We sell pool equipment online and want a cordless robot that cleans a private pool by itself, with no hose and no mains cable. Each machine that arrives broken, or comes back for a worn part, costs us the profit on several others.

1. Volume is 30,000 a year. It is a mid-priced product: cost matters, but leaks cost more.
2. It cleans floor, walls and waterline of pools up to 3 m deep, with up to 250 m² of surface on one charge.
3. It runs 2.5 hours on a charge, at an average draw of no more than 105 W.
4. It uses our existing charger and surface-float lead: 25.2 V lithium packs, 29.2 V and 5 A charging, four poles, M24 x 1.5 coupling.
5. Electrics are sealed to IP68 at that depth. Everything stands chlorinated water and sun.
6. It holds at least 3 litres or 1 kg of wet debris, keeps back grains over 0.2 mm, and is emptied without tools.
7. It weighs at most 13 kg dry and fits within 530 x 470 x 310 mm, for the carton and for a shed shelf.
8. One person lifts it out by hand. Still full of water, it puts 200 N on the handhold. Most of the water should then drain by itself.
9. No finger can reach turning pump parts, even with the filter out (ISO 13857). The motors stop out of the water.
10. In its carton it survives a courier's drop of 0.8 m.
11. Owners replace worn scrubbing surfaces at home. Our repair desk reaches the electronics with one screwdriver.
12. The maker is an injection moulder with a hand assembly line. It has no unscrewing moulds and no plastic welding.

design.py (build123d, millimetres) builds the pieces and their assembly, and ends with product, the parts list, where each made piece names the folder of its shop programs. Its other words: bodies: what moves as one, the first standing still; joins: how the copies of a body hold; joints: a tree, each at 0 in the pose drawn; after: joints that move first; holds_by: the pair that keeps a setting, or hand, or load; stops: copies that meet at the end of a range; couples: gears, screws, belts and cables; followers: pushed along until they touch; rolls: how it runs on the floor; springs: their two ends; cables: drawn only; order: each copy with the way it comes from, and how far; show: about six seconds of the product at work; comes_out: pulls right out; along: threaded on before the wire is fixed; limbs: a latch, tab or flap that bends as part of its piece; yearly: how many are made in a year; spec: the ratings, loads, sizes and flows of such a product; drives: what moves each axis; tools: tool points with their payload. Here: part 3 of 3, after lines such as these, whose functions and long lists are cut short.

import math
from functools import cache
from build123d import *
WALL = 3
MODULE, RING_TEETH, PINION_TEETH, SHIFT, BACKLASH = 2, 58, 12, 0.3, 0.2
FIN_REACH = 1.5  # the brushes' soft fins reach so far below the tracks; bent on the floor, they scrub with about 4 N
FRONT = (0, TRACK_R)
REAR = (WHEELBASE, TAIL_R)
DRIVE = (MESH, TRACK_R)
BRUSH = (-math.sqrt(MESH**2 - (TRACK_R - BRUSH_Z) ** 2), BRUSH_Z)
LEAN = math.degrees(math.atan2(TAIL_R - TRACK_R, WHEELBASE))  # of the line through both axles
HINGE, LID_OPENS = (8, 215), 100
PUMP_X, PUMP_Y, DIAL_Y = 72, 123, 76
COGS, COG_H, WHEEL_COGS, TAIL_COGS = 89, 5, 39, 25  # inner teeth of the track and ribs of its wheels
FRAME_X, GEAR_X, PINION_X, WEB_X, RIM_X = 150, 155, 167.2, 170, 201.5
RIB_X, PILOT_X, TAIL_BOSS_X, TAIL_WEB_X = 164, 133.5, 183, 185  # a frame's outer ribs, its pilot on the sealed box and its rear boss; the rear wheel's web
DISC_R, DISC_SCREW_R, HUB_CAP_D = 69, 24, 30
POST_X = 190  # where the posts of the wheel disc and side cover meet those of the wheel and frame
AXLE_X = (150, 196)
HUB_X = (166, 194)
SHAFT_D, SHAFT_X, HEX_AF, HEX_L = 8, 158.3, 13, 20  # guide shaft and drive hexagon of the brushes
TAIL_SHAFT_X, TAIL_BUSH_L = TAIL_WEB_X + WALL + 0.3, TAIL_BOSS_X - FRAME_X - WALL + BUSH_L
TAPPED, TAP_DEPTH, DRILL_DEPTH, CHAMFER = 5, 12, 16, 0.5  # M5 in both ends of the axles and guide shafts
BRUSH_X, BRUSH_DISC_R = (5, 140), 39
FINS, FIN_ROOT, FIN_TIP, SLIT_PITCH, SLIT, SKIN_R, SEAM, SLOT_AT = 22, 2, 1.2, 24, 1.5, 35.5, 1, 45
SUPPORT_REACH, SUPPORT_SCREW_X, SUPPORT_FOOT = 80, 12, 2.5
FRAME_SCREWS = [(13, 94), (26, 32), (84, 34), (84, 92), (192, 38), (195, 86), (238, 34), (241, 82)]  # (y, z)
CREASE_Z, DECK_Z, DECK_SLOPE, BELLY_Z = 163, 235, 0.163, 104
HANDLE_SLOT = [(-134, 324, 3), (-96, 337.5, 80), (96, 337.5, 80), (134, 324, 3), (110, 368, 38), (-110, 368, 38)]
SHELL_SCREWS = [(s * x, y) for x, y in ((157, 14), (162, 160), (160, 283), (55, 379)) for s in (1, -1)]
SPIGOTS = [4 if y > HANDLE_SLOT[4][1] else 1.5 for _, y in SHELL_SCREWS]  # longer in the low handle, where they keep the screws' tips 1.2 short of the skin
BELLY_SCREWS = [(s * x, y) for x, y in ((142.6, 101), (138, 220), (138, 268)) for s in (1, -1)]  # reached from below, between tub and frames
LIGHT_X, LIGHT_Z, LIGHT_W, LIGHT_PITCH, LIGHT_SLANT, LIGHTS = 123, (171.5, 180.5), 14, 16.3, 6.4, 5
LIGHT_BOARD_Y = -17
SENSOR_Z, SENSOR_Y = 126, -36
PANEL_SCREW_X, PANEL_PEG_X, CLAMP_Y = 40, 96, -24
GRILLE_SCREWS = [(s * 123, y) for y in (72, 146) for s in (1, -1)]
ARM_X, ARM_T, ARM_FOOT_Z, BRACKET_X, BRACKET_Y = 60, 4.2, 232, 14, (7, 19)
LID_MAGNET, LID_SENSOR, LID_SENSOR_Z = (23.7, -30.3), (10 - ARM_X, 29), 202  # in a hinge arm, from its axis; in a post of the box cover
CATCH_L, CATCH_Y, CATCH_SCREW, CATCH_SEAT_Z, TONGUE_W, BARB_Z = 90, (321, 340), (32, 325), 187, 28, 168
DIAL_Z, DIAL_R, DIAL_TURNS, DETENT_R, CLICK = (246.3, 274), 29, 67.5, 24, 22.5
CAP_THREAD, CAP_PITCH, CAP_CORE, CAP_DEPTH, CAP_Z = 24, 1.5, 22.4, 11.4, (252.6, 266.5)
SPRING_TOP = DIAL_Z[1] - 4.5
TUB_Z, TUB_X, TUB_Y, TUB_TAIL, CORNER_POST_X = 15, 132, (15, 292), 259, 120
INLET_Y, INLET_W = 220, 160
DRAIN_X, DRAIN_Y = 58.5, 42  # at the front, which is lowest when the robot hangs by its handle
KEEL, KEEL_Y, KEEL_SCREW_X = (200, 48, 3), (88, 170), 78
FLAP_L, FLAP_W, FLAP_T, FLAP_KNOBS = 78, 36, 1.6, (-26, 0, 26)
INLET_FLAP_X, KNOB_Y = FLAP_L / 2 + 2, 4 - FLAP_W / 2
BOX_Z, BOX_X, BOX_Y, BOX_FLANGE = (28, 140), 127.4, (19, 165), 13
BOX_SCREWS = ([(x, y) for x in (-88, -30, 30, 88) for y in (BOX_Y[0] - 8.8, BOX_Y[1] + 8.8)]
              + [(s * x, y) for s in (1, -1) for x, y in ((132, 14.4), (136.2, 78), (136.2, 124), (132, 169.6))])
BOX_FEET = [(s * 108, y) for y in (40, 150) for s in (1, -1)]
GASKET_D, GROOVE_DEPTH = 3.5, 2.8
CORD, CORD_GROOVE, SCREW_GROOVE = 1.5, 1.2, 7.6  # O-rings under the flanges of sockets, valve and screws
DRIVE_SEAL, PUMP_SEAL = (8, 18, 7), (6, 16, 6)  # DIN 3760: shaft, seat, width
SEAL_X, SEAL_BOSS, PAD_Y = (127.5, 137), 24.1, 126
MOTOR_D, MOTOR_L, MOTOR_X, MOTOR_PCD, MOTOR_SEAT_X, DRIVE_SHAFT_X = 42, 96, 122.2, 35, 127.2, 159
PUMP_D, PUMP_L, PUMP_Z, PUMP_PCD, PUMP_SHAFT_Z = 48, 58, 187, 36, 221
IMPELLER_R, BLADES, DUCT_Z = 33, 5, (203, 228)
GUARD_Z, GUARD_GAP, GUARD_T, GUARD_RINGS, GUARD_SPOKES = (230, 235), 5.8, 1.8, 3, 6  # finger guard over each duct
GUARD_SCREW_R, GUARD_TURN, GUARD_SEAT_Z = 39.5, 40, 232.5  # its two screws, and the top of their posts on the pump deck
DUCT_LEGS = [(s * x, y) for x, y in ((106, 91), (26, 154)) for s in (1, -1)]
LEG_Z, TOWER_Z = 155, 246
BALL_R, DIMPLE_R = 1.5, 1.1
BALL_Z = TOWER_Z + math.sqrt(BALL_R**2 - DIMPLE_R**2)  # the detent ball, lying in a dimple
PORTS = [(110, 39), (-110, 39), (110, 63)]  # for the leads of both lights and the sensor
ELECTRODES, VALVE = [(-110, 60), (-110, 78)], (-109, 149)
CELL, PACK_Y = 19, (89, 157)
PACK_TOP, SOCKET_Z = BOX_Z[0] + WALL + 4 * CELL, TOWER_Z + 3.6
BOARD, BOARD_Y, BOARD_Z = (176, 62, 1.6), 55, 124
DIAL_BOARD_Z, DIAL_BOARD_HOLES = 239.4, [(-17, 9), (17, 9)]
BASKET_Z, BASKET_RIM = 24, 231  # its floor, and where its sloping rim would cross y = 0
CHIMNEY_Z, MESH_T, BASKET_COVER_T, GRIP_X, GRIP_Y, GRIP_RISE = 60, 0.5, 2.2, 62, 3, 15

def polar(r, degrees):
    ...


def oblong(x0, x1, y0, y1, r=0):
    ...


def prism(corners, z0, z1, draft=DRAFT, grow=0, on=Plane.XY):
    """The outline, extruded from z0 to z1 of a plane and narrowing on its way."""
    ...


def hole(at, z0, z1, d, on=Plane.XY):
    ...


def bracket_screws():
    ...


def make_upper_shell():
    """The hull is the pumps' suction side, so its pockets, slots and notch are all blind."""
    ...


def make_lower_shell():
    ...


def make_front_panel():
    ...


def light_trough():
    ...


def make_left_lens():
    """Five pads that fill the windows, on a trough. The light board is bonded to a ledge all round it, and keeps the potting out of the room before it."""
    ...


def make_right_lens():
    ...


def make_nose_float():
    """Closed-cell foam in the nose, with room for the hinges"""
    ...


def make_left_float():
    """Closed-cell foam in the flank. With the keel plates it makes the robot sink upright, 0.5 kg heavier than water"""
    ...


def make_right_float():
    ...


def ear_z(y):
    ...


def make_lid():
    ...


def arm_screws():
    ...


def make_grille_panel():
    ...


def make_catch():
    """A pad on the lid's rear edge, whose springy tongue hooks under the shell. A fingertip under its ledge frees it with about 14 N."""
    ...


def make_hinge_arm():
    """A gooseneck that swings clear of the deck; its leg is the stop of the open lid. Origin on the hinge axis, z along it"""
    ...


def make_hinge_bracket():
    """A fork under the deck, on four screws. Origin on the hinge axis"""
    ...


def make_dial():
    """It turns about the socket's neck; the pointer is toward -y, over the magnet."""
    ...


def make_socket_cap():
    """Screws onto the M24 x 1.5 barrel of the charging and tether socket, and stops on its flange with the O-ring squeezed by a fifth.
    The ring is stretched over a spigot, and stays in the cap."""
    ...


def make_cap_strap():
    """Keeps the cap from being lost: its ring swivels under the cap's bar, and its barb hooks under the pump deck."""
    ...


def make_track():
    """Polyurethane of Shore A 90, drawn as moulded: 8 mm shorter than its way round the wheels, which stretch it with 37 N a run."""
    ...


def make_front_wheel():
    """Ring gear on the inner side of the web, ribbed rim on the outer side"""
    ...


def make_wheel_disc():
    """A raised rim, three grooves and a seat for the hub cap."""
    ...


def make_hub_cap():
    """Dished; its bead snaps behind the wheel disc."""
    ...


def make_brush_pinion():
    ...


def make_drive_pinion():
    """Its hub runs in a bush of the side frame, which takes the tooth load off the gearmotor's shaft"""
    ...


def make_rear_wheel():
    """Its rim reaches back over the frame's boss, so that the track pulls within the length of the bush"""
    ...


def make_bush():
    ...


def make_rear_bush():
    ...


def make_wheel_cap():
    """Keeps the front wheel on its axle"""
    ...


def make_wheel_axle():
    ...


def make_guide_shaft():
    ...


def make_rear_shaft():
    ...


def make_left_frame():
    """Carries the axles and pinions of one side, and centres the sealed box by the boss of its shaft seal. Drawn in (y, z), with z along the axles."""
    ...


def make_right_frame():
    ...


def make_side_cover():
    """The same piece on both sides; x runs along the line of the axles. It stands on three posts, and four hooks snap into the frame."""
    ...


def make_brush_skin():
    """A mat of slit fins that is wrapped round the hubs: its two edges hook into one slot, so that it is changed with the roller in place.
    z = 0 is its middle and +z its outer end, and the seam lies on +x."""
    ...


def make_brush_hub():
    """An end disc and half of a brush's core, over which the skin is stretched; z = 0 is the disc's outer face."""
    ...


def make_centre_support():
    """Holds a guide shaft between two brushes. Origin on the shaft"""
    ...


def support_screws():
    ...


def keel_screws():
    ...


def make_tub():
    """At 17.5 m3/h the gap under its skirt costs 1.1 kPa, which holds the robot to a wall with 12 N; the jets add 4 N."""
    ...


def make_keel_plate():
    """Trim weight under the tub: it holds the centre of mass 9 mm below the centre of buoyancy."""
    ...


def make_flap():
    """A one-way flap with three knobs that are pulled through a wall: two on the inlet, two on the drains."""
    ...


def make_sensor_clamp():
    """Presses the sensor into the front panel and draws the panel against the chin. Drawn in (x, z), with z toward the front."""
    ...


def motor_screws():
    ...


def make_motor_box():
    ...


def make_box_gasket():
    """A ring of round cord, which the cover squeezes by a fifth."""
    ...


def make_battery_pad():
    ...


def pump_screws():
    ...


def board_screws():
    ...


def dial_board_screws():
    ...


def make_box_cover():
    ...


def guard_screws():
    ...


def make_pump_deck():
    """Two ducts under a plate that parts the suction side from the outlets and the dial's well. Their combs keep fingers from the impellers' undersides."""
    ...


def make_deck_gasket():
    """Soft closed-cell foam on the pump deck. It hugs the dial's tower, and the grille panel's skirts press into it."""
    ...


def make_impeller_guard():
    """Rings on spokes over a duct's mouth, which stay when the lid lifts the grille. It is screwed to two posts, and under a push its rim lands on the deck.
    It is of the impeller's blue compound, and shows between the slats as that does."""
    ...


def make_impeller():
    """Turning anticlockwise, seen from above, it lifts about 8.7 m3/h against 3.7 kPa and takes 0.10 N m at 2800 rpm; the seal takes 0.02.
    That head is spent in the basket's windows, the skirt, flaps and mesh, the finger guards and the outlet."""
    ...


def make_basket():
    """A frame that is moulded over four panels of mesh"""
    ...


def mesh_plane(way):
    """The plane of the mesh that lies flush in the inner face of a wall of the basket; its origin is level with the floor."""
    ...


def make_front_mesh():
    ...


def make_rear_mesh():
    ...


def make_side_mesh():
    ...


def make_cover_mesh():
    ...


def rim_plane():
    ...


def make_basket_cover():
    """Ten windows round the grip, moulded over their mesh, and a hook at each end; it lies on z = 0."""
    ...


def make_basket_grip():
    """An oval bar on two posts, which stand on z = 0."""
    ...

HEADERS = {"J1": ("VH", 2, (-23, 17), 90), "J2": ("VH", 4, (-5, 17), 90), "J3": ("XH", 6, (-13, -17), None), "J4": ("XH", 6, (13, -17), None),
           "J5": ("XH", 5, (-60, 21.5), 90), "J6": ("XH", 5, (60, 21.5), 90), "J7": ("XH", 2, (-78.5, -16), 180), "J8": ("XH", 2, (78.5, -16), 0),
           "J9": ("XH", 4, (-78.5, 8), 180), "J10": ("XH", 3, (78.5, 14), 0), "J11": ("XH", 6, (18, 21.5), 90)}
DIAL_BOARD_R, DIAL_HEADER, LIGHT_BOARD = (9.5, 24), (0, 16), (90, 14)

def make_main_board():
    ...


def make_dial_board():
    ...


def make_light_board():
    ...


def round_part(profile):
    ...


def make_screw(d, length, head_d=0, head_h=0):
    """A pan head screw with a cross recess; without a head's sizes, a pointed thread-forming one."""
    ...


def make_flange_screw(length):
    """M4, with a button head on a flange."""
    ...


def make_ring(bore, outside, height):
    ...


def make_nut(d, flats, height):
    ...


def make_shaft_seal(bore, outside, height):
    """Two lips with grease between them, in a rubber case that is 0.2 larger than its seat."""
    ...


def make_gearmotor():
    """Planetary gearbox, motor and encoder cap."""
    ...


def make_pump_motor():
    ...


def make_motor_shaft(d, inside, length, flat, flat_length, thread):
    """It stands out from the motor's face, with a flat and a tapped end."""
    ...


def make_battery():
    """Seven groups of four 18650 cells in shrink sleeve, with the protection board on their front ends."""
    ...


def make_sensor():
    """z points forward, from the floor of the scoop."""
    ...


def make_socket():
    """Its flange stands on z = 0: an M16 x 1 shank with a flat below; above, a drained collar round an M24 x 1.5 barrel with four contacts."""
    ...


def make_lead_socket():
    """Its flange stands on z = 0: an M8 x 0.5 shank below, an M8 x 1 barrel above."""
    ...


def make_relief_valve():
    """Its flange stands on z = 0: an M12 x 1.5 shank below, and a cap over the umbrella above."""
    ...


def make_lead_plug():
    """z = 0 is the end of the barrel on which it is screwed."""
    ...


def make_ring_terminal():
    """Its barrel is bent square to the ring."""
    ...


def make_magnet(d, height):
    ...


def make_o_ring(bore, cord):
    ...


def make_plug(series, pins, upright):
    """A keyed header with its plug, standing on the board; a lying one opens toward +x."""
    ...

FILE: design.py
def make_potting():
    """Fills the lens's trough behind the light board; z = 0 is the board's back."""
    (x0, z0, _), _, (x1, z1, _), _ = light_trough()
    with BuildPart() as resin:
        add(prism(oblong((x0 - x1) / 2, (x1 - x0) / 2, (z0 - z1) / 2, (z1 - z0) / 2, 3), -4.4, 0, grow=-1.62))
        add(hole((0, 0), -5, 0, 3.2), mode=Mode.SUBTRACT)
    return resin.part


def make_solid(shape):
    with BuildPart() as part:
        add(shape)
    return part.part


def make_detent_spring():
    return make_ring(2.3, 3, SPRING_TOP - BALL_Z - BALL_R)


# ---------------------------------------------------------------- places

SIDES = (1, -1)  # left, right
UP, DOWN = (0, 0, 1), (0, 0, -1)
WHEEL_PHASE = 180 + LEAN + 360 / WHEEL_COGS


def facing(at, way):
    """A part at that point, with its z along way."""
    return Plane(at, z_dir=way).location


def axle(at, side, turn=0, x=0):
    """z outward along an axle; turn is measured from +y toward +z."""
    return Plane((side * x, *at), (0, *polar(1, turn)), (side, 0, 0)).location


def pinion_phase(at):
    bearing = math.degrees(math.atan2(at[1] - FRONT[1], at[0] - FRONT[0]))
    return bearing + (WHEEL_PHASE - bearing) * RING_TEETH / PINION_TEETH


BRUSH_AXLES = [(at, s, turn) for at, turn in ((BRUSH, pinion_phase(BRUSH)), (REAR, 180 + LEAN)) for s in SIDES]
SHAFT_ENDS = [axle(at, s, x=x) for at, x in ((BRUSH, SHAFT_X), (REAR, TAIL_SHAFT_X)) for s in SIDES]
FLIP = Rot(180, 0, 0)
MAIN_BOARD = Pos(0, BOARD_Y, BOARD_Z) * Rot(0, 180, 0)
DIAL_BOARD = Pos(0, DIAL_Y, DIAL_BOARD_Z) * Rot(0, 180, 0)
LIGHT_BOARDS = [Plane.XZ.location * Pos(s * (LIGHT_X - 43), sum(LIGHT_Z) / 2, -LIGHT_BOARD_Y - BOARD[2]) for s in SIDES]


def headers(series, pins, upright=False):
    return [MAIN_BOARD * Pos(*at, BOARD[2]) * Rot(0, 0, way or 0) for kind, count, at, way in HEADERS.values() if (kind, count, way is None) == (series, pins, upright)]


if __name__ == "__main__":
    screw, short_screw, small_screw = make_screw(3.5, 13), make_screw(3.5, 9.5), make_screw(2.9, 9.5)
    m3, m4, m5, m5_long = make_screw(3, 10, 5.6, 2.4), make_screw(4, 10, 8, 3.1), make_screw(5, 10, 9.5, 3.7), make_screw(5, 12, 9.5, 3.7)
    flanged, flanged_long, rear_bush = make_flange_screw(10), make_flange_screw(12), make_rear_bush()
    tiny_screw, screw_ring, washer, keel_plate = make_screw(2.2, 6.5), make_o_ring(4, CORD), make_ring(5.3, 10, 1), make_keel_plate()
    track, front_wheel, rear_wheel, disc, hub_cap, side_cover = make_track(), make_front_wheel(), make_rear_wheel(), make_wheel_disc(), make_hub_cap(), make_side_cover()
    bush, wheel_axle, wheel_cap, drive_pinion, brush_pinion = make_bush(), make_wheel_axle(), make_wheel_cap(), make_drive_pinion(), make_brush_pinion()
    skin, hub, support, flap = make_brush_skin(), make_brush_hub(), make_centre_support(), make_flap()
    gearmotor, drive_shaft = make_gearmotor(), make_motor_shaft(8, 20, DRIVE_SHAFT_X - MOTOR_X, 3, 16, 4)
    pump_motor, pump_shaft, impeller = make_pump_motor(), make_motor_shaft(6, 30, PUMP_SHAFT_Z - PUMP_Z, 2.5, 16, 3), make_impeller()
    drive_seal, pump_seal, guard = make_shaft_seal(*DRIVE_SEAL), make_shaft_seal(*PUMP_SEAL), make_impeller_guard()
    arm, bracket, hinge_pin = make_hinge_arm(), make_hinge_bracket(), round_part([(0, 0), (1.6, 0), (2, 0.4), (2, 11.6), (1.6, 12), (0, 12)])
    light_board, potting, terminal, m4_nut, side_mesh = make_light_board(), make_potting(), make_ring_terminal(), make_nut(4, 7, 3.2), make_side_mesh()
    lead_socket, lead_ring, lead_nut, lead_plug = make_lead_socket(), make_o_ring(8, CORD), make_nut(8, 13, 4), make_lead_plug()
    xh2, xh5, xh6, xh6_upright = make_plug("XH", 2, False), make_plug("XH", 5, False), make_plug("XH", 6, False), make_plug("XH", 6, True)
    cover_top, rim = BOX_Z[1] + WALL, rim_plane().location
    assembly = Compound(children=[
        make_tub(),  # Tub-1
        make_lower_shell(),  # Lower shell-1
        make_upper_shell(),  # Upper shell-1
        make_front_panel(),  # Front panel-1
        facing((0, SENSOR_Y, SENSOR_Z), (0, -1, 0)) * make_sensor(),  # Ultrasonic sensor-1
        Plane.XZ.location * make_sensor_clamp(),  # Sensor clamp-1
        *[facing((s * PANEL_SCREW_X, CLAMP_Y, SENSOR_Z), (0, 1, 0)) * screw for s in SIDES],  # Panel screw
        *[facing((*at, BELLY_Z - WALL), DOWN) * screw for at in BELLY_SCREWS],  # Tub screw
        *[facing((*at, CREASE_Z - spigot - WALL), DOWN) * screw for at, spigot in zip(SHELL_SCREWS, SPIGOTS)],  # Shell screw
        make_left_lens(),  # Left lens-1
        make_right_lens(),  # Right lens-1
        *[place * light_board for place in LIGHT_BOARDS],  # Light board
        *[place * potting for place in LIGHT_BOARDS],  # Potting
        make_nose_float(),  # Nose float-1
        make_left_float(),  # Left float-1
        make_right_float(),  # Right float-1
        *[Pos(0, y, TUB_Z - KEEL[2]) * keel_plate for y in KEEL_Y],  # Keel plate
        *[facing((*at, TUB_Z - KEEL[2]), DOWN) * screw for at in keel_screws()],  # Keel screw
        *[Pos(s * DRAIN_X, DRAIN_Y, TUB_Z) * FLIP * flap for s in SIDES],  # Flap
        *[Pos(s * INLET_FLAP_X, INLET_Y, CHIMNEY_Z) * flap for s in SIDES],  # Flap

        make_lid(),  # Lid-1
        make_grille_panel(),  # Grille panel-1
        *[facing((x, y, ear_z(y) - WALL), DOWN) * small_screw for x, y in GRILLE_SCREWS],  # Grille screw
        make_catch(),  # Catch-1
        *[facing((s * CATCH_SCREW[0], CATCH_SCREW[1], CATCH_SEAT_Z), DOWN) * small_screw for s in SIDES],  # Catch screw
        *[axle(HINGE, 1, x=s * ARM_X) * arm for s in SIDES],  # Hinge arm
        axle(HINGE, 1, x=ARM_T / 2 - ARM_X - 3) * Pos(*LID_MAGNET) * make_magnet(6, 3),  # Lid magnet-1
        *[facing((*at, ARM_FOOT_Z - WALL), DOWN) * small_screw for at in arm_screws()],  # Arm screw
        *[Pos(s * ARM_X, *HINGE) * bracket for s in SIDES],  # Hinge bracket
        *[axle(HINGE, 1, x=s * ARM_X - 6) * hinge_pin for s in SIDES],  # Hinge pin
        *[facing((*at, HINGE[1]), DOWN) * small_screw for at in bracket_screws()],  # Bracket screw

        make_motor_box(),  # Motor box-1
        Pos(0, 0, BOX_Z[1] - GROOVE_DEPTH + GASKET_D / 2) * make_box_gasket(),  # Box gasket-1
        make_box_cover(),  # Box cover-1
        *[Pos(*at, cover_top) * screw for at in BOX_SCREWS],  # Box screw
        *[facing((*at, TUB_Z), DOWN) * screw for at in BOX_FEET],  # Foot screw
        Pos(0, 0, BOX_Z[0] + WALL) * make_battery(),  # Battery pack-1
        Pos(0, PAD_Y, PACK_TOP) * make_battery_pad(),  # Battery pad-1
        *[axle(DRIVE, s, x=MOTOR_X) * gearmotor for s in SIDES],  # Gearmotor
        *[axle(DRIVE, s, pinion_phase(DRIVE), MOTOR_X) * drive_shaft for s in SIDES],  # Gearmotor shaft
        *[axle(DRIVE, s, x=SEAL_X[0]) * drive_seal for s in SIDES],  # Drive seal
        *[axle(at, s, x=MOTOR_SEAT_X - CORD_GROOVE / 2) * screw_ring for s in SIDES for at in motor_screws()],  # Screw O-ring
        *[axle(at, s, x=MOTOR_SEAT_X) * flanged_long for s in SIDES for at in motor_screws()],  # Gearmotor screw
        *[Pos(s * PUMP_X, PUMP_Y, PUMP_Z) * pump_motor for s in SIDES],  # Pump motor
        *[Pos(s * PUMP_X, PUMP_Y, PUMP_Z) * pump_shaft for s in SIDES],  # Pump motor shaft
        *[Pos(s * PUMP_X, PUMP_Y, PUMP_Z + WALL) * pump_seal for s in SIDES],  # Pump seal
        *[Pos(*at, PUMP_Z + WALL - CORD_GROOVE / 2) * screw_ring for at in pump_screws()],  # Screw O-ring
        *[Pos(*at, PUMP_Z + WALL) * flanged for at in pump_screws()],  # Pump screw
        *[Pos(s * PUMP_X, PUMP_Y) * impeller for s in SIDES],  # Impeller
        *[Pos(s * PUMP_X, PUMP_Y, PUMP_SHAFT_Z + 2.5) * m3 for s in SIDES],  # Impeller screw
        make_pump_deck(),  # Pump deck-1
        Pos(0, 0, DUCT_Z[1]) * make_deck_gasket(),  # Deck gasket-1
        *[Pos(*at, LEG_Z + 2.5) * screw for at in DUCT_LEGS],  # Deck screw
        *[Pos(s * PUMP_X, PUMP_Y) * Rot(0, 0, s * GUARD_TURN) * guard for s in SIDES],  # Impeller guard
        *[Pos(*at, GUARD_Z[1]) * small_screw for at in guard_screws()],  # Guard screw
        *[Pos(*at, cover_top) * lead_socket for at in PORTS[:2]],  # Lead socket
        Pos(*PORTS[2], cover_top) * make_lead_socket(),  # Sensor socket-1
        *[Pos(*at, cover_top - CORD_GROOVE / 2) * lead_ring for at in PORTS],  # Lead O-ring
        *[facing((*at, BOX_Z[1]), DOWN) * lead_nut for at in PORTS],  # Lead socket nut
        *[Pos(*at, cover_top + 10) * lead_plug for at in PORTS[:2]],  # Lead plug
        Pos(*PORTS[2], cover_top + 10) * make_lead_plug(),  # Sensor plug-1
        Pos(*VALVE, cover_top) * make_relief_valve(),  # Relief valve-1
        Pos(*VALVE, cover_top - CORD_GROOVE / 2) * make_o_ring(12, CORD),  # Valve O-ring-1
        facing((*VALVE, BOX_Z[1]), DOWN) * make_nut(12, 18, 6),  # Valve nut-1
        Pos(*LID_SENSOR, LID_SENSOR_Z) * round_part([(0, 0), (2.5, 0, 0.5), (2.5, -25), (0, -25)]),  # Lid sensor-1
        *[Pos(*at, cover_top - CORD_GROOVE / 2) * screw_ring for at in ELECTRODES],  # Screw O-ring
        *[Pos(*at, cover_top) * flanged_long for at in ELECTRODES],  # Water electrode
        *[Pos(*at, BOX_Z[1]) * FLIP * terminal for at in ELECTRODES],  # Ring terminal
        *[facing((*at, BOX_Z[1] - 0.8), DOWN) * m4_nut for at in ELECTRODES],  # Electrode nut
        MAIN_BOARD * make_main_board(),  # Main board-1
        *[facing((*at, BOARD_Z - BOARD[2]), DOWN) * small_screw for at in board_screws()],  # Board screw
        headers("VH", 2)[0] * make_plug("VH", 2, False),  # Battery plug-1
        headers("VH", 4)[0] * make_plug("VH", 4, False),  # Socket plug-1
        *[place * xh2 for place in headers("XH", 2)],  # Two-pin plug
        headers("XH", 3)[0] * make_plug("XH", 3, False),  # Three-pin plug-1
        headers("XH", 4)[0] * make_plug("XH", 4, False),  # Four-pin plug-1
        *[place * xh5 for place in headers("XH", 5)],  # Five-pin plug
        *[place * xh6 for place in headers("XH", 6)],  # Six-pin plug
        *[place * xh6_upright for place in headers("XH", 6, True) + [DIAL_BOARD * Pos(*DIAL_HEADER, BOARD[2])]],  # Upright plug

        DIAL_BOARD * make_dial_board(),  # Dial board-1
        *[facing((*at, DIAL_BOARD_Z - BOARD[2]), DOWN) * tiny_screw for at in dial_board_screws()],  # Dial board screw
        Pos(0, DIAL_Y) * make_dial(),  # Dial-1
        Pos(0, DIAL_Y - DETENT_R, DIAL_Z[0]) * make_magnet(4, 3),  # Dial magnet-1
        Pos(0, DIAL_Y + DETENT_R, BALL_Z) * make_solid(Solid.make_sphere(BALL_R)),  # Detent ball-1
        Pos(0, DIAL_Y + DETENT_R, BALL_Z + BALL_R) * make_detent_spring(),  # Detent spring-1
        Pos(0, DIAL_Y, SOCKET_Z) * make_socket(),  # Socket-1
        facing((0, DIAL_Y, TOWER_Z - WALL), DOWN) * make_nut(16, 20, 3),  # Socket nut-1
        Pos(0, DIAL_Y, SOCKET_Z - CORD_GROOVE / 2) * make_o_ring(16, CORD),  # Socket O-ring-1
        Pos(0, DIAL_Y, SOCKET_Z + 16.1) * make_o_ring(16, 2),  # Cap O-ring-1
        Pos(0, DIAL_Y) * make_socket_cap(),  # Socket cap-1
        make_cap_strap(),  # Cap strap-1

        make_basket(),  # Basket-1
        mesh_plane("-Y").location * make_front_mesh(),  # Front mesh-1
        mesh_plane("+Y").location * make_rear_mesh(),  # Rear mesh-1
        *[mesh_plane(way).location * side_mesh for way in ("+X", "-X")],  # Side mesh
        rim * make_basket_cover(),  # Basket cover-1
        rim * make_cover_mesh(),  # Cover mesh-1
        rim * Pos(0, GRIP_Y, BASKET_COVER_T) * make_basket_grip(),  # Basket grip-1
        *[rim * Pos(s * GRIP_X, GRIP_Y) * FLIP * small_screw for s in SIDES],  # Grip screw

        Plane.YZ.location * make_left_frame(),  # Left frame-1
        Plane.YZ.location * make_right_frame(),  # Right frame-1
        *[axle(at, s, x=FRAME_X + WALL) * screw for s in SIDES for at in FRAME_SCREWS],  # Frame screw
        *[axle(REAR, s, x=TAIL_BOSS_X) * rear_bush for s in SIDES],  # Rear bush
        *[axle(at, s, x=FRAME_X + WALL) * bush for at in (BRUSH, DRIVE) for s in SIDES],  # Bush
        *[place * bush for s in SIDES for place in (axle(FRONT, s, WHEEL_PHASE, HUB_X[0]) * FLIP, axle(FRONT, s, WHEEL_PHASE, HUB_X[1]))],  # Bush
        *[axle(FRONT, s, x=sum(AXLE_X) / 2) * wheel_axle for s in SIDES],  # Wheel axle
        *[place * m5_long for s in SIDES for place in (axle(FRONT, s, x=AXLE_X[0] - WALL) * FLIP, axle(FRONT, s, x=AXLE_X[1] + WALL))],  # Axle screw
        *[axle(FRONT, s, x=AXLE_X[1]) * wheel_cap for s in SIDES],  # Wheel cap
        *[axle(FRONT, s, WHEEL_PHASE) * front_wheel for s in SIDES],  # Front wheel
        *[axle(FRONT, s, WHEEL_PHASE) * disc for s in SIDES],  # Wheel disc
        *[axle(FRONT, s, WHEEL_PHASE + 120 * k) * Pos(DISC_SCREW_R, 0, POST_X - WALL) * FLIP * screw for s in SIDES for k in range(3)],  # Disc screw
        *[axle(FRONT, s) * hub_cap for s in SIDES],  # Hub cap
        *[axle(DRIVE, s, pinion_phase(DRIVE)) * drive_pinion for s in SIDES],  # Drive pinion
        *[axle(DRIVE, s, x=DRIVE_SHAFT_X + 2.5) * m4 for s in SIDES],  # Pinion screw
        *[axle(*place) * brush_pinion for place in BRUSH_AXLES[:2]],  # Brush pinion
        *[axle(*place) * rear_wheel for place in BRUSH_AXLES[2:]],  # Rear wheel
        *[axle(FRONT, s, LEAN) * track for s in SIDES],  # Track
        *[axle(FRONT, s, LEAN) * side_cover for s in SIDES],  # Side cover

        *[axle(at, s, turn - SLOT_AT, sum(BRUSH_X) / 2) * skin for at, s, turn in BRUSH_AXLES],  # Brush skin
        *[end * hub for place in BRUSH_AXLES for end in (axle(*place, BRUSH_X[0] - WALL), axle(*place, BRUSH_X[1] + WALL) * FLIP)],  # Brush hub
        axle(BRUSH, 1) * make_guide_shaft(),  # Guide shaft-1
        axle(REAR, 1) * make_rear_shaft(),  # Rear shaft-1
        *[end * washer for end in SHAFT_ENDS],  # Shaft washer
        *[end * Pos(0, 0, 1) * m5 for end in SHAFT_ENDS],  # Shaft screw
        *[Pos(0, *at) * Rot(0, 0, turn) * support for at, turn in ((BRUSH, 0), (REAR, 180))],  # Centre support
        *[facing((*at, TUB_Z - SUPPORT_FOOT), DOWN) * short_screw for at in support_screws()],  # Support screw
    ]).move(Pos(0, 0, FIN_REACH))  # drawn unloaded, with straight fins; its weight bends them and sets it on its tracks


# ---------------------------------------------------------------- product

def raised(*at):
    """A point of the robot as it is drawn, standing on straight fins."""
    return tuple(Vector(*at) + Vector(0, 0, FIN_REACH))


def copies(name, *numbers):
    return [f"{name}-{k}" for k in numbers]


def first(name, count):
    return copies(name, *range(1, count + 1))


def put(names, way=None, travel=30, **more):
    return {"put": [names] if isinstance(names, str) else names, **({"from": way, "travel": travel} if way else {}), **more}


def made(name, material, finish, **more):
    return {name: {"folder": name.lower().replace(" ", "_"), "material": material, "finish": finish, **more}}


def bought(what, finish, *names, **more):
    return {name: {"bought": what, "finish": finish, **more} for name in names}


def thread(male, d, pitch, start, end, at=(0, 0)):
    return {"male": male, "d": d, "pitch": pitch, "from": [*at, start], "to": [*at, end]}


def face_threads(pcd):
    return [thread(False, 4, 0.7, 0, -8, polar(pcd / 2, 45 + 90 * k)) for k in range(4)]


def bar_threads(length):
    return [thread(False, TAPPED, 0.8, s * length / 2, s * (length / 2 - TAP_DEPTH)) for s in SIDES]


def lead(d, finish, *points):
    """A cable on the chassis, through points."""
    spots = [Vector(p) for p in points]
    way = lambda k: ((spots[k] - spots[k - 1]).normalized() if k else Vector()) + ((spots[k + 1] - spots[k]).normalized() if k + 1 < len(spots) else Vector())
    return {"d": d, "finish": finish, "through": [["chassis", raised(p), list(way(k).normalized())] for k, p in enumerate(spots)]}


def bend(centre, start, end):
    """Five points on a quarter circle; start and end are its radii."""
    return [tuple(Vector(centre) + Vector(start) * a + Vector(end) * b) for a, b in (polar(1, 22.5 * k) for k in range(5))]

def mouth(header):
    """Where the wires leave a plug of the main board."""
    series, _, at, way = HEADERS[header]
    reach, height = (0, 9.8) if way is None else {"XH": (12, 2.9), "VH": (17, 4.2)}[series]
    return (MAIN_BOARD * Pos(*(Vector(*at) + Vector(*polar(reach, way or 0)))) * Pos(0, 0, BOARD[2] + height)).position


def to_port(header, at):
    """From a plug at the board's end up to a lead's socket."""
    start, side = mouth(header), math.copysign(1, at[0])
    return [tuple(start), *bend((at[0] - side * 11, at[1], start.Z + 11), (0, 0, -11), (side * 11, 0, 0)), (*at, BOX_Z[1] + WALL - 9)]


def from_port(at, way):
    """Out of a lead's plug, and over toward way."""
    way = Vector(way) * 10
    return bend(Vector(*at, BOX_Z[1] + WALL + 25) + way, -way, (0, 0, 10))


def motor_lead(s, header):
    """With a loop, so that the cover can be lifted far enough to unplug it."""
    x, r = s * 14, 11
    return [mouth(header), *bend((s * 13, 49, 111), (0, -r, 0), (0, 0, -r))[1:], *bend((x, 62, 89), (0, 0, r), (0, r, 0)), *bend((x, 62, 62), (0, r, 0), (0, 0, -r)),
            *bend((x, 51, 62), (0, 0, -r), (0, -r, 0)), *bend((x + s * r, 40, 66), (-s * r, 0, 0), (0, 0, r)), (s * (MOTOR_X - MOTOR_L), 40, DRIVE[1])]


def up_the_tower(header, r, *rest):
    """From a plug at the board's rear edge round and up into the dial's tower."""
    start = mouth(header)
    return [tuple(start), *bend(start + Vector(0, 0.5, r), (0, 0, -r), (0, r, 0))[1:], *rest]


WHITE, GREY, DARK, BLUE, STEEL = "#d4d5d8 plastic", "#bcbdc0 plastic", "#4a4b4d plastic", "#1f5fa8 plastic", "stainless steel"
GEARMOTOR = "geared DC motor 42 mm, 24 V 20 W, 24:1, 150 rpm, 1 N m, with Hall encoder"
PUMP_MOTOR = "brushless pump motor 48 mm, 24 V 40 W, 2800 rpm, 0.12 N m, with built-in driver and two ball bearings"
SOCKET = "IP68 panel socket M16 with collar, 4 poles, 10 A, for charger and float tether"
LOCKED = "stainless, with locking patch"
RATIO, NAMES = RING_TEETH / PINION_TEETH, ("left", "right")
OUT = [(s, 0, 0) for s in SIDES]
IN = OUT[::-1]
LID_PARTS = ["Lid-1", "Grille panel-1", "Catch-1", *first("Grille screw", 4), *first("Catch screw", 2), *first("Hinge arm", 2), "Lid magnet-1", *first("Arm screw", 8)]
PLUGS = ["Battery plug-1", "Socket plug-1", *first("Two-pin plug", 2), "Three-pin plug-1", "Four-pin plug-1", *first("Five-pin plug", 2), "Six-pin plug-1", *first("Upright plug", 2)]
LID_OPEN, THROUGH_HATCH = {name: (0, 0, 330) for name in LID_PARTS if not name.startswith(("Hinge", "Lid magnet"))}, [(0, 0, 260), (0, 300, 0)]
FRAMES, LENSES, FLOATS = ("Left frame-1", "Right frame-1"), ("Left lens-1", "Right lens-1"), ["Left float-1", "Right float-1"]
SHAFTS, MESHES = ("Guide shaft-1", "Rear shaft-1"), ["Front mesh-1", "Rear mesh-1", *first("Side mesh", 2)]


def brush(k):
    return [f"Brush skin-{k}", *copies("Brush hub", 2 * k - 1, 2 * k)]


def side_bodies(k):
    n, name = k + 1, NAMES[k]
    return {f"{name} wheel": [f"Front wheel-{n}", f"Wheel disc-{n}", f"Hub cap-{n}", *copies("Bush", 3 + 2 * n, 4 + 2 * n), *copies("Disc screw", 3 * n - 2, 3 * n - 1, 3 * n)],
            f"{name} pinion": [f"Gearmotor shaft-{n}", f"Drive pinion-{n}", f"Pinion screw-{n}"],
            f"{name} front brush": [f"Brush pinion-{n}", *brush(n)],
            f"{name} rear wheel": [f"Rear wheel-{n}", *brush(n + 2)],
            f"{name} impeller": [f"Pump motor shaft-{n}", f"Impeller-{n}", f"Impeller screw-{n}"]}


def side_joints(k):
    s, name = SIDES[k], NAMES[k]
    spin = lambda body, at, axis: {"name": f"{name} {body}", "type": "hinge", "on": "chassis", "moves": f"{name} {body}", "at": raised(at), "axis": axis}
    return [spin(body, (s * x, *at), (1, 0, 0)) for body, x, at in (("wheel", sum(HUB_X) / 2, FRONT), ("pinion", MOTOR_X - 10, DRIVE), ("front brush", FRAME_X, BRUSH), ("rear wheel", WEB_X, REAR))] + [
        spin("impeller", (s * PUMP_X, PUMP_Y, PUMP_Z - 15), UP)]


def roller_steps(k):
    """A guide shaft in its support, with a brush from each end."""
    steps = [put(f"Centre support-{k + 1}"), put(SHAFTS[k], OUT[0], 200)]
    for n, way in zip((2 * k + 1, 2 * k + 2), OUT):
        skin, inner, outer = brush(n)
        steps += [{"group": f"brush {n}", "steps": [put(inner), put(skin, way, 80), put(outer, way, 80)]}, put(f"@brush {n}", way, 200)]
    return [{"group": f"roller {k + 1}", "steps": steps}, put(f"@roller {k + 1}", DOWN, 110), put(copies("Support screw", 2 * k + 1, 2 * k + 2), DOWN, 20)]


def frame_steps(k):
    """One side's frame, pinions and rear wheel."""
    n, out, name = k + 1, OUT[k], NAMES[k]
    return [{"group": f"{name} frame", "steps": [put(FRAMES[k]), put([*copies("Bush", n, n + 2), f"Rear bush-{n}"], out, 45), put(f"Wheel axle-{n}", out, 20), put(f"Axle screw-{2 * n - 1}", IN[k], 20)]},
            put(f"@{name} frame", out, 70), put(copies("Frame screw", *range(8 * n - 7, 8 * n + 1)), out, 50),
            put(f"Drive pinion-{n}", out, 40), put(f"Pinion screw-{n}", out), put([f"Brush pinion-{n}", f"Rear wheel-{n}"], out, 80),
            put(copies("Shaft washer", n, n + 2), out, 45), put(copies("Shaft screw", n, n + 2), out, 55)]


def track_steps(k):
    """One side's front wheel, track and cover, which hide its shaft screws."""
    n, out, name = k + 1, OUT[k], NAMES[k]
    return [{"group": f"{name} wheel", "steps": [put(f"Front wheel-{n}"), put(f"Bush-{3 + 2 * n}", IN[k], 20), put(f"Bush-{4 + 2 * n}", out, 20), put(f"Wheel cap-{n}", out, 20),
                                                put(f"Wheel disc-{n}", out, 40), put(copies("Disc screw", 3 * n - 2, 3 * n - 1, 3 * n), IN[k], 50)]},
            put(f"@{name} wheel", out, 50), put(f"Axle screw-{2 * n}", out), put(f"Hub cap-{n}", out, 15),
            put(f"Track-{n}", in_place="wound"),  # it is stretched over the wheels from the side
            put(f"Side cover-{n}", out, 50)]


def motor_steps(k):
    n, s = k + 1, SIDES[k]
    return [put(f"Drive seal-{n}", OUT[k], 20), put([f"Gearmotor-{n}", f"Gearmotor shaft-{n}"], path=[(-s * 42, 0, 0), (0, 4, 0), (0, 0, 100)]),
            put(copies("Screw O-ring", *range(4 * n - 3, 4 * n + 1)), OUT[k], 20), put(copies("Gearmotor screw", *range(4 * n - 3, 4 * n + 1)), OUT[k])]


DIAL_LEAD = up_the_tower("J11", 9.5, (-14, 95, 138), (-9, 92, 152), (-3, 92, 185), (0, DIAL_Y + 15.5, 210), (0, DIAL_Y + 15.5, DIAL_BOARD_Z - BOARD[2] - 9.8))
SQUARE = tuple(rim_plane().z_dir)
product = {
    "name": "Cordless robotic pool cleaner",
    "yearly": 30000,
    "pieces": {
        **made("Upper shell", "ASA", WHITE), **made("Lower shell", "ASA", WHITE), **made("Front panel", "ASA", "#717276 plastic"),
        **made("Left lens", "PC", "#10bdf8 plastic"), **made("Right lens", "PC", "#10bdf8 plastic"), **made("Nose float", "foam", "#303134 plastic"),
        **made("Left float", "foam", "#303134 plastic"), **made("Right float", "foam", "#303134 plastic"), **made("Keel plate", "stainless steel 316", STEEL),
        **made("Lid", "PC", "frosted clear"), **made("Grille panel", "ASA", WHITE), **made("Catch", "acetal (POM)", "#6f93bd plastic"),
        **made("Hinge arm", "PA6-GF30", GREY), **made("Hinge bracket", "PA6-GF30", DARK), **made("Sensor clamp", "ABS", DARK),
        **made("Dial", "ASA", WHITE), **made("Cap strap", "TPU", "#8a8b8f plastic"),
        **made("Socket cap", "ASA", "#85868a plastic", threads=[thread(False, CAP_THREAD, CAP_PITCH, CAP_Z[0], CAP_Z[0] + CAP_DEPTH)]),
        **made("Tub", "ABS", DARK), **made("Flap", "rubber EPDM", "black rubber"),
        **made("Motor box", "PC-ABS", GREY), **made("Box cover", "PC-ABS", GREY), **made("Box gasket", "silicone", "#d8722c rubber"),
        **made("Battery pad", "foam", "black rubber"), **made("Deck gasket", "foam", "#b4b6bc rubber"),
        **made("Pump deck", "ABS", "#b4b6bc plastic"), **made("Impeller", "PP-GF30", BLUE), **made("Impeller guard", "PP-GF30", BLUE),
        **made("Main board", "FR4", "green"), **made("Dial board", "FR4", "green"), **made("Light board", "FR4", "white"),
        **made("Basket", "PP", "#e4e5e7 plastic"), **made("Basket cover", "PP", "#e4e5e7 plastic"), **made("Basket grip", "PP", "#b9c4dc plastic"),
        **{k: v for name in ("Front mesh", "Rear mesh", "Side mesh", "Cover mesh") for k, v in made(name, "fabric", "#b4b6ba plastic").items()},
        **made("Left frame", "ABS", DARK), **made("Right frame", "ABS", DARK), **made("Side cover", "ASA", GREY), **made("Track", "TPU", "#565759 rubber"),
        **made("Front wheel", "acetal (POM)", DARK), **made("Rear wheel", "PBT-GF30", DARK), **made("Wheel disc", "ASA", GREY), **made("Hub cap", "PP", GREY),
        **made("Drive pinion", "PBT-GF30", "#eceadf plastic"), **made("Brush pinion", "PBT-GF30", "#eceadf plastic"),
        **made("Bush", "acetal (POM)", "#eceadf plastic"), **made("Rear bush", "acetal (POM)", "#eceadf plastic"), **made("Wheel cap", "acetal (POM)", DARK),
        **made("Wheel axle", "stainless steel 316", STEEL, threads=bar_threads(AXLE_X[1] - AXLE_X[0])),
        **made("Guide shaft", "stainless steel 316", STEEL, threads=bar_threads(2 * SHAFT_X)), **made("Rear shaft", "stainless steel 316", STEEL, threads=bar_threads(2 * TAIL_SHAFT_X)),
        **made("Brush skin", "TPE", "#5c5d60 rubber"), **made("Brush hub", "PP", BLUE), **made("Centre support", "acetal (POM)", "#2a2b2d plastic"),
        **bought(GEARMOTOR, "zinc steel", "Gearmotor", grams=580, threads=face_threads(MOTOR_PCD)),
        **bought(GEARMOTOR, STEEL, "Gearmotor shaft", grams=20, threads=[thread(False, 4, 0.7, DRIVE_SHAFT_X - MOTOR_X, DRIVE_SHAFT_X - MOTOR_X - 10)]),
        **bought(PUMP_MOTOR, "black paint", "Pump motor", grams=410, threads=face_threads(PUMP_PCD)),
        **bought(PUMP_MOTOR, STEEL, "Pump motor shaft", grams=13, threads=[thread(False, 3, 0.5, PUMP_SHAFT_Z - PUMP_Z, PUMP_SHAFT_Z - PUMP_Z - 10)]),
        **bought("lithium-ion pack 7S4P 18650, 25.2 V 10.4 Ah, with protection board, thermistor and fuse", "#2b6fd0 plastic", "Battery pack", grams=1480),
        **bought("underwater ultrasonic distance sensor, 3.3 V, potted, with lead", "#77787c plastic", "Ultrasonic sensor", grams=22),
        **bought("double-lip shaft seal 8 x 18 x 7, NBR", "black rubber", "Drive seal", material="rubber NBR", grams=3),
        **bought("double-lip shaft seal 6 x 16 x 6, NBR", "black rubber", "Pump seal", material="rubber NBR", grams=2),
        **bought(SOCKET, "#85868a plastic", "Socket", grams=30, threads=[thread(True, 16, 1, 0, -17), thread(True, CAP_THREAD, CAP_PITCH, 3, 13.4)]),
        **bought("lock nut M16 x 1, 20 across flats", "brass", "Socket nut", grams=4, threads=[thread(False, 16, 1, 0, 3)]),
        **{k: v for name, poles in (("Lead", 3), ("Sensor", 4)) for k, v in (  # a light's plug doesn't fit the sensor's socket
            bought(f"IP68 panel socket M8, {poles} poles, keyed, with wires", STEEL, f"{name} socket", grams=7, threads=[thread(True, 8, 0.5, 0, -9), thread(True, 8, 1, 3, 10)])
            | bought(f"IP68 plug M8, {poles} poles, keyed, moulded on its lead", "black plastic", f"{name} plug", grams=5, threads=[thread(False, 8, 1, -6.5, 0)])).items()},
        **bought("IP68 pressure relief valve M12 x 1.5 with silicone umbrella, opens outward at 0.1 bar", "black plastic", "Relief valve", grams=4, threads=[thread(True, 12, 1.5, 0, -10)]),
        **bought("reed sensor 5 x 25, normally open, closes at 2 mT and opens at 1 mT, potted, with leads", "black plastic", "Lid sensor", grams=2),
        **bought(f"flanged button head screw M4 x 10, {LOCKED}", STEEL, "Pump screw", grams=1.5, threads=[thread(True, 4, 0.7, 0, -10)]),  # tightened to 0.3 N m, 16 MPa under the flange
        **bought(f"flanged button head screw M4 x 12, {LOCKED}", STEEL, "Gearmotor screw", "Water electrode", grams=1.7, threads=[thread(True, 4, 0.7, 0, -12)]),
        **bought("crimp ring terminal M4, right-angled", "tin", "Ring terminal", grams=0.6),
        **bought("grooved pin ISO 8745 4 x 12, stainless", STEEL, "Hinge pin", grams=1.2),
        **bought("polyurethane potting resin", "black plastic", "Potting", grams=6),
        **bought("compression spring 0.35 x 3 x 26, stainless", STEEL, "Detent spring", material="stainless spring steel 301", grams=0.2),
        **bought("JST VH 2-pin side header with plug", "white plastic", "Battery plug", grams=2),
        **bought("JST VH 4-pin side header with plug", "white plastic", "Socket plug", grams=3),
        **{k: v for pins, word in enumerate(("Two", "Three", "Four", "Five", "Six"), 2) for k, v in bought(f"JST XH {pins}-pin side header with plug", "white plastic", f"{word}-pin plug", grams=1).items()},
        **bought("JST XH 6-pin top header with plug", "white plastic", "Upright plug", grams=1),
        **bought("TAPPING 3.5x13", STEEL, "Panel screw", "Tub screw", "Shell screw", "Box screw", "Foot screw", "Deck screw", "Frame screw", "Disc screw", "Keel screw"),
        **bought("TAPPING 2.9x9.5", STEEL, "Grille screw", "Catch screw", "Arm screw", "Bracket screw", "Board screw", "Grip screw", "Guard screw"),
        **bought("TAPPING 3.5x9.5", STEEL, "Support screw"), **bought("TAPPING 2.2x6.5", STEEL, "Dial board screw"),
        **bought(f"ISO7045 M3x10 {LOCKED}", STEEL, "Impeller screw"), **bought(f"ISO7045 M4x10 {LOCKED}", STEEL, "Pinion screw"),
        **bought(f"ISO7045 M5x12 {LOCKED}", STEEL, "Axle screw"),
        **bought(f"ISO7045 M5x10 {LOCKED}", STEEL, "Shaft screw"),
        **bought("ISO7089 M5", STEEL, "Shaft washer"), **bought("ISO4032 M4", STEEL, "Electrode nut"),
        **bought("ORING 8x1.5", "black rubber", "Lead O-ring"), **bought("ORING 16x1.5", "black rubber", "Socket O-ring"), **bought("ORING 16x2", "black rubber", "Cap O-ring"),
        **bought("ORING 4x1.5", "black rubber", "Screw O-ring"), **bought("ORING 12x1.5", "black rubber", "Valve O-ring"), **bought("ISO4035 M12x1.5", STEEL, "Valve nut"),
        **bought("ISO4035 M8x0.5", STEEL, "Lead socket nut"), **bought("BALL 3", STEEL, "Detent ball"),
        **bought("MAGNET 4x3", "black paint", "Dial magnet"),  # epoxy-coated; it gives 8 mT at the switch of its mode, and under 1 mT one click away
        **bought("MAGNET 6x3", "black paint", "Lid magnet"),  # epoxy-coated; it holds the lid sensor closed until the lid has opened by about 7 degrees
    },
    "bodies": {
        "chassis": ["Tub-1"], **side_bodies(0), **side_bodies(1), "lid": LID_PARTS, "dial": ["Dial-1", "Dial magnet-1", "Detent spring-1"], "detent": ["Detent ball-1"],
        "basket": ["Basket-1", "Basket cover-1", "Basket grip-1", *MESHES, "Cover mesh-1", *first("Grip screw", 2), *copies("Flap", 3, 4)],
    },
    "joins": [
        # None hangs on its press alone: seals are pushed onto shoulders by the water, pins are grooved, bushes and skins keyed, axles screwed, and shafts lie between washers.
        *[[a, b, "press"] for k, n in enumerate((1, 2)) for a, b in (
            (f"Drive seal-{n}", "Motor box-1"), (f"Pump seal-{n}", "Box cover-1"), (f"Hinge pin-{n}", f"Hinge bracket-{n}"), (SHAFTS[k], f"Centre support-{n}"), (f"Rear bush-{n}", FRAMES[k]),
            (f"Wheel axle-{n}", FRAMES[k]), (f"Bush-{n}", FRAMES[k]), (f"Bush-{n + 2}", FRAMES[k]), (f"Bush-{3 + 2 * n}", f"Front wheel-{n}"), (f"Bush-{4 + 2 * n}", f"Front wheel-{n}"))],
        *[[hub, brush(n)[0], "press"] for n in (1, 2, 3, 4) for hub in brush(n)[1:]],
        ["Dial magnet-1", "Dial-1", "glue"], ["Lid magnet-1", "Hinge arm-2", "glue"], ["Lid sensor-1", "Box cover-1", "glue"], ["Deck gasket-1", "Pump deck-1", "glue"],
        ["Cap strap-1", "Socket cap-1", "snap"], ["Cap strap-1", "Pump deck-1", "snap"],
        *[[a, b, "snap"] for n in (1, 2) for a, b in ((f"Flap-{n}", "Tub-1"), (f"Flap-{n + 2}", "Basket-1"), (f"Hub cap-{n}", f"Wheel disc-{n}"), (f"Side cover-{n}", FRAMES[n - 1]))],
        ["Basket cover-1", "Basket-1", "snap"],
        *[[a, b, "glue"] for n, lens in enumerate(LENSES, 1) for a, b in ((lens, "Upper shell-1"), (f"Light board-{n}", lens), (f"Potting-{n}", lens), (f"Potting-{n}", f"Light board-{n}"))],
        *[[foam, "Upper shell-1", "glue"] for foam in ("Nose float-1", *FLOATS)], ["Battery pad-1", "Battery pack-1", "glue"],
        *[["Basket-1", panel, "overmould"] for panel in MESHES], ["Basket cover-1", "Cover mesh-1", "overmould"],
        *[[plug, "Main board-1", "solder"] for plug in PLUGS], ["Upright plug-3", "Dial board-1", "solder"],
    ],
    "joints": [
        *side_joints(0), *side_joints(1),
        {"name": "dial", "type": "hinge", "on": "chassis", "moves": "dial", "at": raised(0, DIAL_Y, DIAL_Z[0] + 1.5), "axis": UP, "range": [-DIAL_TURNS, DIAL_TURNS], "holds_by": ["Detent ball-1", "Box cover-1"]},
        {"name": "detent", "type": "slide", "on": "dial", "moves": "detent", "at": raised(0, DIAL_Y + DETENT_R, BALL_Z), "axis": UP, "range": [0, 0.6]},
        {"name": "lid", "type": "hinge", "on": "chassis", "moves": "lid", "at": raised(0, *HINGE), "axis": (1, 0, 0), "range": [0, LID_OPENS], "after": {"catch": 6}, "holds_by": "hand"},
        {"name": "basket", "type": "slide", "on": "chassis", "moves": "basket", "at": raised(0, INLET_Y, BASKET_Z + 6), "axis": UP, "range": [0, 220], "after": {"lid": LID_OPENS}, "comes_out": True, "holds_by": "hand"},
    ],
    "limbs": [
        {"name": "catch", "of": "Catch-1", "box": [(-25, 330, 160), (25, 352, 188)], "at": raised(0, HANDLE_SLOT[1][1] + 2.1, 188), "axis": (1, 0, 0), "range": [0, 6]},
        *[{"name": f"inlet flap {n}", "of": f"Flap-{n + 2}", "box": [(-FLAP_L, KNOB_Y + 4, -1), (FLAP_L, FLAP_W, 3)],
           "at": raised(s * INLET_FLAP_X, INLET_Y + KNOB_Y + 4, CHIMNEY_Z + FLAP_T / 2), "axis": (1, 0, 0), "range": [0, 60]} for n, s in enumerate(SIDES, 1)],
        *[{"name": f"drain flap {n}", "of": f"Flap-{n}", "box": [(-FLAP_L, KNOB_Y + 4, -1), (FLAP_L, FLAP_W, 3)],
           "at": raised(s * DRAIN_X, DRAIN_Y - KNOB_Y - 4, TUB_Z - FLAP_T / 2), "axis": (1, 0, 0), "range": [0, 25]} for n, s in enumerate(SIDES, 1)],
    ],
    "stops": [{"joint": "lid", "at": 0, "between": ["Lid-1", "Upper shell-1"]}, {"joint": "lid", "at": LID_OPENS, "between": ["Hinge arm-1", "Upper shell-1"]},
              {"joint": "basket", "at": 0, "between": ["Basket-1", "Tub-1"]}, *[{"joint": "dial", "at": s * DIAL_TURNS, "between": ["Dial-1", "Box cover-1"]} for s in SIDES]],
    "followers": [{"joint": "detent", "between": ["Detent ball-1", "Box cover-1"], "toward": -1}],
    "springs": [{"copy": "Detent spring-1", "from": ["detent", raised(0, DIAL_Y + DETENT_R, BALL_Z + BALL_R)], "to": ["dial", raised(0, DIAL_Y + DETENT_R, SPRING_TOP)]}],
    "couples": [couple for n, name in enumerate(NAMES, 1) for couple in (
        {"follows": f"{name} pinion", "drive": f"{name} wheel", "ratio": RATIO, "between": [f"Drive pinion-{n}", f"Front wheel-{n}"]},
        {"follows": f"{name} front brush", "drive": f"{name} wheel", "ratio": RATIO, "between": [f"Brush pinion-{n}", f"Front wheel-{n}"]},
        {"follows": f"{name} rear wheel", "drive": f"{name} wheel", "between": [f"Rear wheel-{n}", f"Front wheel-{n}"], "belt": f"Track-{n}"})],
    # On the pack's 25.2 V a gearmotor gives 1 N m at 158 rpm: 4.3 N m at 33 rpm on the wheel, and 15 m/min on the track. Each peak is that of a 2.9 A limit.
    "drives": [drive for n, name in enumerate(NAMES, 1) for drive in (
        {"joint": f"{name} wheel", "by": [f"Gearmotor-{n}", f"Gearmotor shaft-{n}"], "rated": 4.3, "peak": 10, "speed": 196},
        {"joint": f"{name} impeller", "by": [f"Pump motor-{n}", f"Pump motor shaft-{n}"], "rated": 0.12, "peak": 0.18, "speed": 16800})],
    "tools": [{"on": "Basket-1", "at": raised(0, INLET_Y, 100), "payload_kg": 1}],
    "rolls": {"along": (0, -1, 0), "wheels": [[f"{name} rear wheel", f"Brush skin-{n + 2}"] for n, name in enumerate(NAMES, 1)], "driven_by": "left rear wheel"},
    # Rails: FUSED, 25.2 V and 10 A from the pack through J1 and fuse F1; VBAT, the same behind the main switch Q2; +3V3, 1 A from VBAT by the step-down converter U1;
    # charging, 29.2 V and 5 A from the socket through J2, F2 and D2 to FUSED. The float's tether is RS-485 on J2, through U6, which bears 70 V.
    # Gearmotors (1.2 A, limited to 2.9 A): H-bridges U3 and U4, with their encoders, on J3 and J4. Pump motors (1.9 A): fuses F3 and F4, speed signal and tacho on J5 and J6.
    # Light boards (10 mA): fuse F5 and Q1 on J7 and J8, and ultrasonic sensor: J9, each through an M8 socket in the box cover. Water electrodes and lid sensor: J10. Dial's switches: J11.
    # The dial is the stop: at off, and whenever the lid is open, a reed contact opens Q2 and cuts all drives and the controller; 25 uA remain. The controller stops the motors when the electrodes are in air.
    "cables": [
        lead(4, "red rubber", mouth("J1"), *bend(mouth("J1") + Vector(12, 0.5, 0), (-12, 0, 0), (0, 12, 0))[1:], (60, 101.5, 113), *bend((85, 101.5, 100), (0, 0, 12), (12, 0, 0)),
             *bend((85, 101.5, 90.5), (12, 0, 0), (0, 0, -12)), (3.5 * CELL, 101.5, 78.5)),
        lead(4, "black rubber", *up_the_tower("J2", 12, (4, 98, 142), (2, 88, 160), (0, DIAL_Y, 195), (0, DIAL_Y, 215), (0, DIAL_Y, SOCKET_Z - 17))),
        *[lead(2, "grey rubber", *(Vector(p) + Vector(x, 0) for p in DIAL_LEAD)) for x in (-2.5, 2.5)],
        *[lead(3.5, "black rubber", *motor_lead(s, header)) for s, header in zip(SIDES, ("J3", "J4"))],
        *[lead(3, "black rubber", mouth(header), *bend((s * 60, 106, PUMP_Z - PUMP_L), (0, 0, -9.5), (0, 9.5, 0))) for s, header in zip(SIDES, ("J5", "J6"))],
        *[lead(3, "grey rubber", *to_port(header, at)) for header, at in zip(("J7", "J8", "J9"), PORTS)],
        *[lead(3, "black rubber", *from_port(at, (0, -1, 0)), (s * 100, 13, 177), (s * 85, 5, 176), (s * 80, -7, 176), (s * 80, LIGHT_BOARD_Y + BOARD[2], 176)) for s, at in zip(SIDES, PORTS)],
        lead(3, "black rubber", *from_port(PORTS[2], (-1, 0, 0)), (82, 56, 170), (60, 35, 157), (35, 10, 156), (18, -2, 149), (6, -2, 136), (0, -10, 127), (0, SENSOR_Y + 18, SENSOR_Z)),
        *[lead(1.6, "blue rubber", mouth("J10") + Vector(0, way, 0), (-95, 69 + 1.6 * way, 119.5), (x + 9.5, y - 3 * way, 121.5), (x + 7, y - 0.4 * way, 126.5), (x + 7, y, BOX_Z[1] - 10)) for (x, y), way in zip(ELECTRODES, (-1.25, 1.25))],
        lead(2, "grey rubber", mouth("J10"), *bend((-93, 63, 119.5), (0, 6, 0), (-6, 0, 0)), (-99, 52, 123), (-95, 42, 130), (-76, 37, 131), *bend((LID_SENSOR[0] - 7, LID_SENSOR[1], 138), (0, 0, -7), (7, 0, 0)), (*LID_SENSOR, LID_SENSOR_Z - 25)),
    ],
    "order": [
        put("Tub-1"), put(first("Flap", 2) + first("Keel plate", 2), DOWN, 15), put(first("Keel screw", 4), DOWN, 20),
        {"group": "sealed unit", "steps": [
            put("Motor box-1"), *motor_steps(0), *motor_steps(1), put("Battery pack-1", UP, 120), put("Battery pad-1", UP, 50), put("Box gasket-1", UP, 15),
            {"group": "box cover", "steps": [
                put("Box cover-1"), put(first("Pump seal", 2), UP, 20),
                *[put([f"Pump motor-{n}", f"Pump motor shaft-{n}"], DOWN, 120) for n in (1, 2)], put(copies("Screw O-ring", *range(9, 19)), UP, 20),
                put(first("Pump screw", 8) + first("Water electrode", 2), UP), put(first("Ring terminal", 2), DOWN), put(first("Electrode nut", 2), DOWN),
                put([*first("Lead O-ring", 3), "Socket O-ring-1", "Valve O-ring-1"], UP, 10), put([*first("Lead socket", 2), "Sensor socket-1", "Relief valve-1"], UP),
                put([*first("Lead socket nut", 3), "Valve nut-1"], DOWN), put("Lid sensor-1", DOWN, 70),
                {"group": "dial", "steps": [put("Dial-1"), put("Dial magnet-1", DOWN, 10), put("Detent spring-1", DOWN), put("Detent ball-1", DOWN, 10)]},
                put("@dial", UP, 20), put("Socket-1", UP, 50), put("Socket nut-1", DOWN, 120),
                {"group": "dial board", "steps": [put("Dial board-1"), put("Upright plug-3", DOWN, 10)]}, put("@dial board", DOWN, 130), put(first("Dial board screw", 2), DOWN, 130),
                {"group": "main board", "steps": [put("Main board-1"), put(PLUGS, DOWN, 10)]}, put("@main board", DOWN), put(first("Board screw", 7), DOWN)]},
            put("@box cover", UP, 60), put(first("Box screw", 16), UP), put(first("Impeller", 2), UP), put(first("Impeller screw", 2), UP),
            put("Pump deck-1", UP, 130), put("Deck gasket-1", UP, 60), put(first("Deck screw", 4), UP, 100), put(first("Impeller guard", 2), UP, 20), put(first("Guard screw", 4), UP),
            {"group": "cap", "steps": [put("Socket cap-1"), put("Cap O-ring-1", DOWN, 20)]}, put("@cap", UP), put("Cap strap-1", UP, 60)]},
        # The side frames centre the sealed unit before its feet are screwed down. The two screws of each guide shaft are tightened against each other.
        put("@sealed unit", UP, 110), *roller_steps(0), *roller_steps(1), *frame_steps(0), *frame_steps(1), *track_steps(0), *track_steps(1), put(first("Foot screw", 4), DOWN),
        # The hull comes off as one, by three plugs and six screws, and leaves the box's cover free.
        {"group": "hull", "steps": [
            put("Lower shell-1"), put("Front panel-1", (0, -1, 0)), put("Ultrasonic sensor-1", (0, 1, 0)), put("Sensor clamp-1", (0, 1, 0)), put(first("Panel screw", 2), (0, 1, 0)),
            {"group": "upper shell", "steps": [
                put("Upper shell-1"),
                *[step for n, lens in enumerate(LENSES, 1) for step in (
                    {"group": f"light {n}", "steps": [put(lens), put(f"Light board-{n}", (0, 1, 0), 15), put(f"Potting-{n}", in_place="poured")]}, put(f"@light {n}", (0, 1, 0), 40))],
                put("Nose float-1", path=[(0, 6, -1), (0, 45, 0), (0, 0, -80)]), put(FLOATS, DOWN, 80),
                *[step for n in (1, 2) for step in (
                    {"group": f"hinge {n}", "steps": [put(f"Hinge bracket-{n}"), put(f"Hinge arm-{n}", (0, 1, 0), 40), put(f"Hinge pin-{n}", OUT[0], 20)]}, put(f"@hinge {n}", DOWN, 90))],
                put("Lid magnet-1", OUT[0], 10), put(first("Bracket screw", 8), DOWN, 70),
                {"group": "lid", "steps": [put("Lid-1"), put("Grille panel-1", UP, 50), put(first("Grille screw", 4), DOWN), put("Catch-1", UP, 45), put(first("Catch screw", 2), DOWN)]},
                put("@lid", UP, 60), put(first("Arm screw", 8), DOWN, 90)]},
            put("@upper shell", UP, 40), put(first("Shell screw", 8), DOWN, 80)]},
        put("@hull", UP, 190), put(first("Tub screw", 6), DOWN, 110), put([*first("Lead plug", 2), "Sensor plug-1"], path=[(0, 0, 12), (0, 8, 0), *THROUGH_HATCH], aside=LID_OPEN),
        {"group": "basket", "steps": [
            put(MESHES), put("Basket-1", DOWN, 190), put(copies("Flap", 3, 4), UP, 170),
            {"group": "basket cover", "steps": [put("Cover mesh-1"), put("Basket cover-1", SQUARE, 25), put("Basket grip-1", SQUARE, 15), put(first("Grip screw", 2), [-c for c in SQUARE], 20)]},
            put("@basket cover", SQUARE, 25)]},
        put("@basket", path=THROUGH_HATCH, aside=LID_OPEN),
    ],
    "show": [
        {"move": {"dial": 22.5}, "seconds": 0.6}, {"light": True, "seconds": 0.2},
        {"move": {"left impeller": 720, "right impeller": 720, "inlet flap 1": 45, "inlet flap 2": 45}, "seconds": 0.4},
        {"move": {"left wheel": 360, "right wheel": 360, "left impeller": 4320, "right impeller": 4320}, "seconds": 2, "steady": True},
        {"move": {"dial": DIAL_TURNS, "inlet flap 1": 0, "inlet flap 2": 0}, "seconds": 0.5}, {"move": {"catch": 6}, "seconds": 0.3}, {"move": {"lid": LID_OPENS}, "seconds": 1}, {"move": {"basket": 150}, "seconds": 1},
    ],
    "spec": {"size": [419, 477, 278], "grams": 11800, "volts": 25.2, "watts": 105, "ip": 68, "run_hours": 2.5,
             "loads": [{"on": "Upper shell-1", "newtons": 200, "way": (0, 1, 0), "at": raised(0, HANDLE_SLOT[4][1] + 1, CREASE_Z + 4)}]},  # lifted out by its handle, full of water
}
